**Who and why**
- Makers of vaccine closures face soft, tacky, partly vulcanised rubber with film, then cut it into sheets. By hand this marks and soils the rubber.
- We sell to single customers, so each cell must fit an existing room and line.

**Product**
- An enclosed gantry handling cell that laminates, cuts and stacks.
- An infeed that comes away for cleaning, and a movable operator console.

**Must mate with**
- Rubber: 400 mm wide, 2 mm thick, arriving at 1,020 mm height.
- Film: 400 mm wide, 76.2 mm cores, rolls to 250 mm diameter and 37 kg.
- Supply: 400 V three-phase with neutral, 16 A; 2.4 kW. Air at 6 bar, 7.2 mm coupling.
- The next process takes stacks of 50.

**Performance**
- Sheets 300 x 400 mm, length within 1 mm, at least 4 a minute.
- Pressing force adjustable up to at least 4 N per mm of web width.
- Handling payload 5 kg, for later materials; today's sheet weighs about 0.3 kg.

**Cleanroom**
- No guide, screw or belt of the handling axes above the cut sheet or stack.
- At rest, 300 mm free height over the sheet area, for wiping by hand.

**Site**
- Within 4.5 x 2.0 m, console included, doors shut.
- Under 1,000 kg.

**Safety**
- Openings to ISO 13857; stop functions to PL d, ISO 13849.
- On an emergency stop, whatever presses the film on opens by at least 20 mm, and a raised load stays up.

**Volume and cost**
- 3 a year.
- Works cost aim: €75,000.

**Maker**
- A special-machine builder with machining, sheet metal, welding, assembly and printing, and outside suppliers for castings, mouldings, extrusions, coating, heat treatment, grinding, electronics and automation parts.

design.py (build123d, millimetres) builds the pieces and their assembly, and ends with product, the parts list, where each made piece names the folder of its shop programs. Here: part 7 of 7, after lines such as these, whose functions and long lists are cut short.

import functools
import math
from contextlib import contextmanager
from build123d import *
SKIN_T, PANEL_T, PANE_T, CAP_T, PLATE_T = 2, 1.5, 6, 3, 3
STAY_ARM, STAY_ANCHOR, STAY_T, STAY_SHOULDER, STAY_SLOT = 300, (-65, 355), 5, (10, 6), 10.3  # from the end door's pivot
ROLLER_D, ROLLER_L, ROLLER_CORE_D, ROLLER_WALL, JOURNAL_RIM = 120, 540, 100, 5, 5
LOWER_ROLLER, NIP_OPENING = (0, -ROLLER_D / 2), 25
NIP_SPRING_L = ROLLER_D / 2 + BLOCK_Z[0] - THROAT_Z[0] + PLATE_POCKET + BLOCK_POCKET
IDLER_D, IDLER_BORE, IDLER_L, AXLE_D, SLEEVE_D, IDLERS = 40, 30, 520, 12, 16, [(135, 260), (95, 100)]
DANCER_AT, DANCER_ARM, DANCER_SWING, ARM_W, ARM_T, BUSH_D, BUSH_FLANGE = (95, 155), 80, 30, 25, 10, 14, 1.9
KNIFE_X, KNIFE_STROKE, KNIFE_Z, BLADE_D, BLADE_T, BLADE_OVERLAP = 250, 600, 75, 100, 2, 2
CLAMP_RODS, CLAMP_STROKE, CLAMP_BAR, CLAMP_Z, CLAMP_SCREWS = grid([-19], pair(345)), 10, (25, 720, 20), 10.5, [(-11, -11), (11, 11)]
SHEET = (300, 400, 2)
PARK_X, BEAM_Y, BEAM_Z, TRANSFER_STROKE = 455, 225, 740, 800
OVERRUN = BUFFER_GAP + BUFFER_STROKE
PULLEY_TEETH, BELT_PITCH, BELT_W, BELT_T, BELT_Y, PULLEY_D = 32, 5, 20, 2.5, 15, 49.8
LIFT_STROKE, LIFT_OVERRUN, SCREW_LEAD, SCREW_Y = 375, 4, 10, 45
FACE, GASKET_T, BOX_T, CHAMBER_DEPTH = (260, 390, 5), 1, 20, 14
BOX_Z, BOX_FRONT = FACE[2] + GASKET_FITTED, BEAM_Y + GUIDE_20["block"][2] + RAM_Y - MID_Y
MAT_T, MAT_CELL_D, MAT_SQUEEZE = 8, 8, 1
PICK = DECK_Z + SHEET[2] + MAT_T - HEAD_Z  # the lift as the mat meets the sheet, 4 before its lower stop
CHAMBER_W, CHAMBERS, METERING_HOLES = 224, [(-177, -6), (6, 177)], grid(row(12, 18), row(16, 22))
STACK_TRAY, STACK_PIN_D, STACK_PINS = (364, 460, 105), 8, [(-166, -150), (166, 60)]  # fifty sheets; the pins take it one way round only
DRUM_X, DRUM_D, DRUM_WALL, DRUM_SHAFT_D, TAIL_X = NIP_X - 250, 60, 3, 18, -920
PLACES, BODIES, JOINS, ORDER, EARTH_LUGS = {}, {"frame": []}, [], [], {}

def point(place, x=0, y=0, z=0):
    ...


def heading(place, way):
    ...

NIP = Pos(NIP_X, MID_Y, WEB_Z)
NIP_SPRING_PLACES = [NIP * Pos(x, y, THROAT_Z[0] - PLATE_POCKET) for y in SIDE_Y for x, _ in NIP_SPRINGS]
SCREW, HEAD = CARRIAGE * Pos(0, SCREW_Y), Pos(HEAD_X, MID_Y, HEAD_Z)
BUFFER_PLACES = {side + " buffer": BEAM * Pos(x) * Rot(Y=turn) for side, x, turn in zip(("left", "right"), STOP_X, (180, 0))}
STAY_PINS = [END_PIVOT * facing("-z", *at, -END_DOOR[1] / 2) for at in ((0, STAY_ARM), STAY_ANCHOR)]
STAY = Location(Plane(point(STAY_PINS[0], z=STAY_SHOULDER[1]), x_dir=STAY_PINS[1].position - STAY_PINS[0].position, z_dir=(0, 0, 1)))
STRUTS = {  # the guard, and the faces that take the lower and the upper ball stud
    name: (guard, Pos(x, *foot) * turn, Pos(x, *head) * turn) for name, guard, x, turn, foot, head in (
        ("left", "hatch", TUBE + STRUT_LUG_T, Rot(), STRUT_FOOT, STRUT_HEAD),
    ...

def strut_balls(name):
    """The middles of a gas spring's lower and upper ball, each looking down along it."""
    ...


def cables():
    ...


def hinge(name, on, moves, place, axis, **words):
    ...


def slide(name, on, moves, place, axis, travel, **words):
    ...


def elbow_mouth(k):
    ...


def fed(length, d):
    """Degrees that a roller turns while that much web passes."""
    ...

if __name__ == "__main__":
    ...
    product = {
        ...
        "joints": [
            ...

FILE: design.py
            *[hinge(name + " strut swing", "frame", name + " strut rod", strut_balls(name)[0], "+x") for name in STRUTS],
            *[slide(name + " strut", name + " strut rod", name + " strut tube", strut_balls(name)[1], heading(strut_balls(name)[1], "-z"), [-8, 222]) for name in STRUTS],
        ],
        "loops": [
            *[{"between": [name + " strut tube", guard], "at": point(strut_balls(name)[1]), "axis": [1, 0, 0]} for name, (guard, _, _) in STRUTS.items()],
            {"between": ["door stay", "frame"], "type": "slot", "at": point(STAY_PINS[1], z=STAY_SHOULDER[1] / 2), "axis": [0, 0, 1], "along": heading(STAY, "+x")},
        ],
        "stops": [
            {"joint": "transfer", "at": -OVERRUN, "between": ["Belt clamp-1", "Buffer-1"]},
            {"joint": "transfer", "at": TRANSFER_STROKE + OVERRUN, "between": ["Belt clamp-1", "Buffer-2"]},
            {"joint": "lift", "at": -LIFT_STROKE, "between": ["Ball nut-1", "Buffer ring-1"]},
            {"joint": "lift", "at": LIFT_OVERRUN, "between": ["Ball nut-1", "Buffer ring-2"]},
            {"joint": "nip opening", "at": 0, "between": ["Bearing block-1", "Hex bolt M8x25-1"]},
            {"joint": "dancer", "at": 0, "between": ["Dancer arm-1", "Stop pin-1"]},
            {"joint": "dancer", "at": DANCER_SWING, "between": ["Dancer arm-1", "Stop pin-2"]},
            {"joint": "end door", "at": 0, "between": ["Switch target-5", "Guard switch-4"]},
            {"joint": "end door", "at": 90, "between": ["Door stay-1", "Stay screw-2"]},
        ],
        "followers": [{"joint": name, "between": [f"Buffer rod-{k}", "Belt clamp-1"], "toward": -1} for k, name in enumerate(BUFFER_PLACES, 1)],
        "springs": [{"copy": f"Nip spring-{k}", "from": ["frame", point(seat)], "to": ["nip slide", point(seat, z=NIP_SPRING_L)]} for k, seat in enumerate(NIP_SPRING_PLACES, 1)],
        "couples": [
            {"follows": "drive pulley", "drive": "transfer", "ratio": 360 / (PULLEY_TEETH * BELT_PITCH), "between": ["Drive pulley-1", "Belt clamp-1"], "belt": "Transfer belt-1"},
            {"follows": "idler pulley", "drive": "drive pulley", "between": ["Idler pulley-1", "Drive pulley-1"], "belt": "Transfer belt-1"},
            {"follows": "transfer rotor", "drive": "drive pulley", "ratio": 5, "between": ["Transfer gearbox input-1", "Transfer gearbox output-1"], "unit": True},
            {"follows": "lift rotor", "drive": "lift", "ratio": 360 / SCREW_LEAD, "between": ["Ball screw-1", "Ball nut-1"], "unit": True},
            {"follows": "nip rotor", "drive": "nip drive", "ratio": 50, "between": ["Nip gearbox input-1", "Nip gearbox output-1"], "unit": True},
            {"follows": "upper roller", "drive": "nip drive", "between": ["Roller cover-2", "Roller cover-1"], "friction": True},
            {"follows": "tail roller", "drive": "conveyor", "between": ["Idler roller-4", "Drum tube-1"], "belt": "Conveyor belt-1"},
        ],
        # The current limits of the drives hold the transfer's peak to what the belt's teeth bear, and the nip's to its coupling.
        # Nip opening and clamp each have two cylinders: the figures are those of the pair, and the first is named
        "drives": [
            {"joint": "transfer", "by": ["Transfer servo-1", "Transfer servo rotor-1"], "rated": 440, "peak": 800, "speed": 1000},
            {"joint": "lift", "by": ["Lift servo-1", "Lift servo rotor-1"], "rated": 710, "peak": 2100, "speed": 300, "brake": True},
            {"joint": "nip drive", "by": ["Nip servo-1", "Nip servo rotor-1"], "rated": 55, "peak": 60, "speed": 192},
            {"joint": "nip opening", "by": ["Nip cylinder-1", "Nip piston-1"], "rated": 1200, "peak": 2100, "speed": 25},
            {"joint": "knife", "by": ["Knife cylinder-1", "Knife slider-1"], "rated": 150, "peak": 280, "speed": 500},
            {"joint": "clamp", "by": ["Clamp cylinder-1", "Clamp piston-1"], "rated": 250, "peak": 280, "speed": 50},
            {"joint": "conveyor", "by": ["Gearmotor-1", "Gearmotor shaft-1"], "rated": 12, "peak": 20, "speed": 360},
        ],
        "tools": [{"on": "Suction face-1", "at": point(HEAD), "payload_kg": 5}],
        # Rails: 400 V 3~ with neutral, 16 A, in five cores from the mains plug, by terminal strip 2, the main switch, the C16 breaker, the filter and
        #   contactors 2 and 1, all four-pole. Each drive has one phase of contactor 1 (the inverter shares the first) and a blue neutral from its fourth pole;
        #   cooler and power supply have a phase and a blue neutral each from the C6 breaker;
        #   24 V 10 A from the power supply, by terminal strip 1, to all controls; air 6 bar from the air plug, by the service unit, to the valve terminal.
        # Earth: from terminal strip 2 to the frame, both mounting plates, the cabinet's door and panel, and by the conduit to the trolley;
        #   from the frame to the housing's panel.
        # Nip, lift and transfer servos (8, 8 and 13 A peak): servo drives 1, 2 and 3, each by an orange 4 x 1.5 mm2 cable, the encoder by a green one.
        # Lift brake, 24 V 0.3 A: a safe output of the safety controller in series with the brake output of drive 2, by two more cores of the motor cable.
        # Conveyor gear motor, 0.9 A: the inverter, by terminal strip 2, the conduit and its plug.
        # Unwind brake, 24 V 0.9 A: the brake board, fed and pulsed by the field module, which also has the dancer's sensor and the signal tower.
        # Valve terminal with the cylinders' reed switches and the stack tray's switch, ejector with the vacuum valve, and both limit switches:
        #   the controller, which counts the sheets and calls for a new tray at fifty.
        # Touch panel and tray sensor: the console's terminals and conduit.
        # Stop buttons and the five guard switches: the safety controller, in two channels (hatch and end door by the junction box, the field module's
        #   safe inputs and its safety bus; the console's button by cores of its own in the conduit, and terminal strip 2). It has the drives brake,
        #   and 0.2 s later takes their torque off, cuts the lift brake's supply and drops both contactors. It also drops the exhaust valve,
        #   and the springs open the nip. The blow gun stays live on the through port.
        "cables": cables(),
        "order": ORDER,
        "beside": ["Stand base-1"],  # the console stand rolls on its own castors, tied to the cell by its conduit only
        # The clamp holds the web against the film's pull for as long as the nip is open.
        "show": [
            {"move": {"conveyor": fed(SHEET[0], DRUM_D), "nip drive": fed(SHEET[0], ROLLER_D), "unwind": fed(SHEET[0], 88), "dancer": DANCER_SWING / 2,
                      **dict.fromkeys(("dancer roller", "high idler", "low idler"), fed(SHEET[0], IDLER_D))}, "seconds": 1.6},
            {"move": {"clamp": CLAMP_Z - SHEET[2]}, "seconds": 0.2},
            {"move": {"knife": KNIFE_STROKE, "blade": fed(KNIFE_STROKE, BLADE_D), "lift": PICK + 125}, "seconds": 1.2},
            {"move": {"lift": PICK - MAT_SQUEEZE}, "seconds": 0.4},
            {"move": {"lift": 0, "nip opening": NIP_OPENING}, "seconds": 1.3},
            {"move": {"transfer": TRANSFER_STROKE}, "seconds": 0.9},
            {"move": {"lift": PICK + PANEL_T, "knife": 0, "blade": 0, "nip opening": 0}, "seconds": 1.3},
            {"move": {"lift": PICK + STACK_TRAY[2] + 20, "clamp": 0}, "seconds": 0.5},
            {"move": {"lift": 0, "transfer": 0, "dancer": 0}, "seconds": 1},
        ],
        "spec": {
            "grams": 800000,
            "volts": 400,
            "watts": 2400,
            "work": [
                {"drive": "nip opening", "by": "fluid", "out": "nip opening", "travel": NIP_OPENING, "newtons": 1000, "rated": 2100},
                {"drive": "knife", "by": "fluid", "out": "knife", "travel": KNIFE_STROKE, "newtons": 100, "rated": 280},
            ],
            "flows": [
                {"of": "air", "bar": -0.5, "in": point(HEAD, *METERING_HOLES[0], FACE[2] / 2), "out": elbow_mouth(2), "bore": 1},
                {"of": "air", "bar": -0.85, "in": elbow_mouth(1), "out": elbow_mouth(0), "bore": 3},
            ],
            "loads": [
                {"on": "Roller cover-1", "newtons": 2100, "way": [0, 0, -1], "at": point(NIP)},
                {"on": "Vacuum box-1", "newtons": 50, "way": [0, 0, -1], "at": point(HEAD, z=BOX_Z + BOX_T)},
                {"on": "Suction face-1", "newtons": 710, "way": [0, 0, 1], "at": point(HEAD)},
            ],
        },
    }
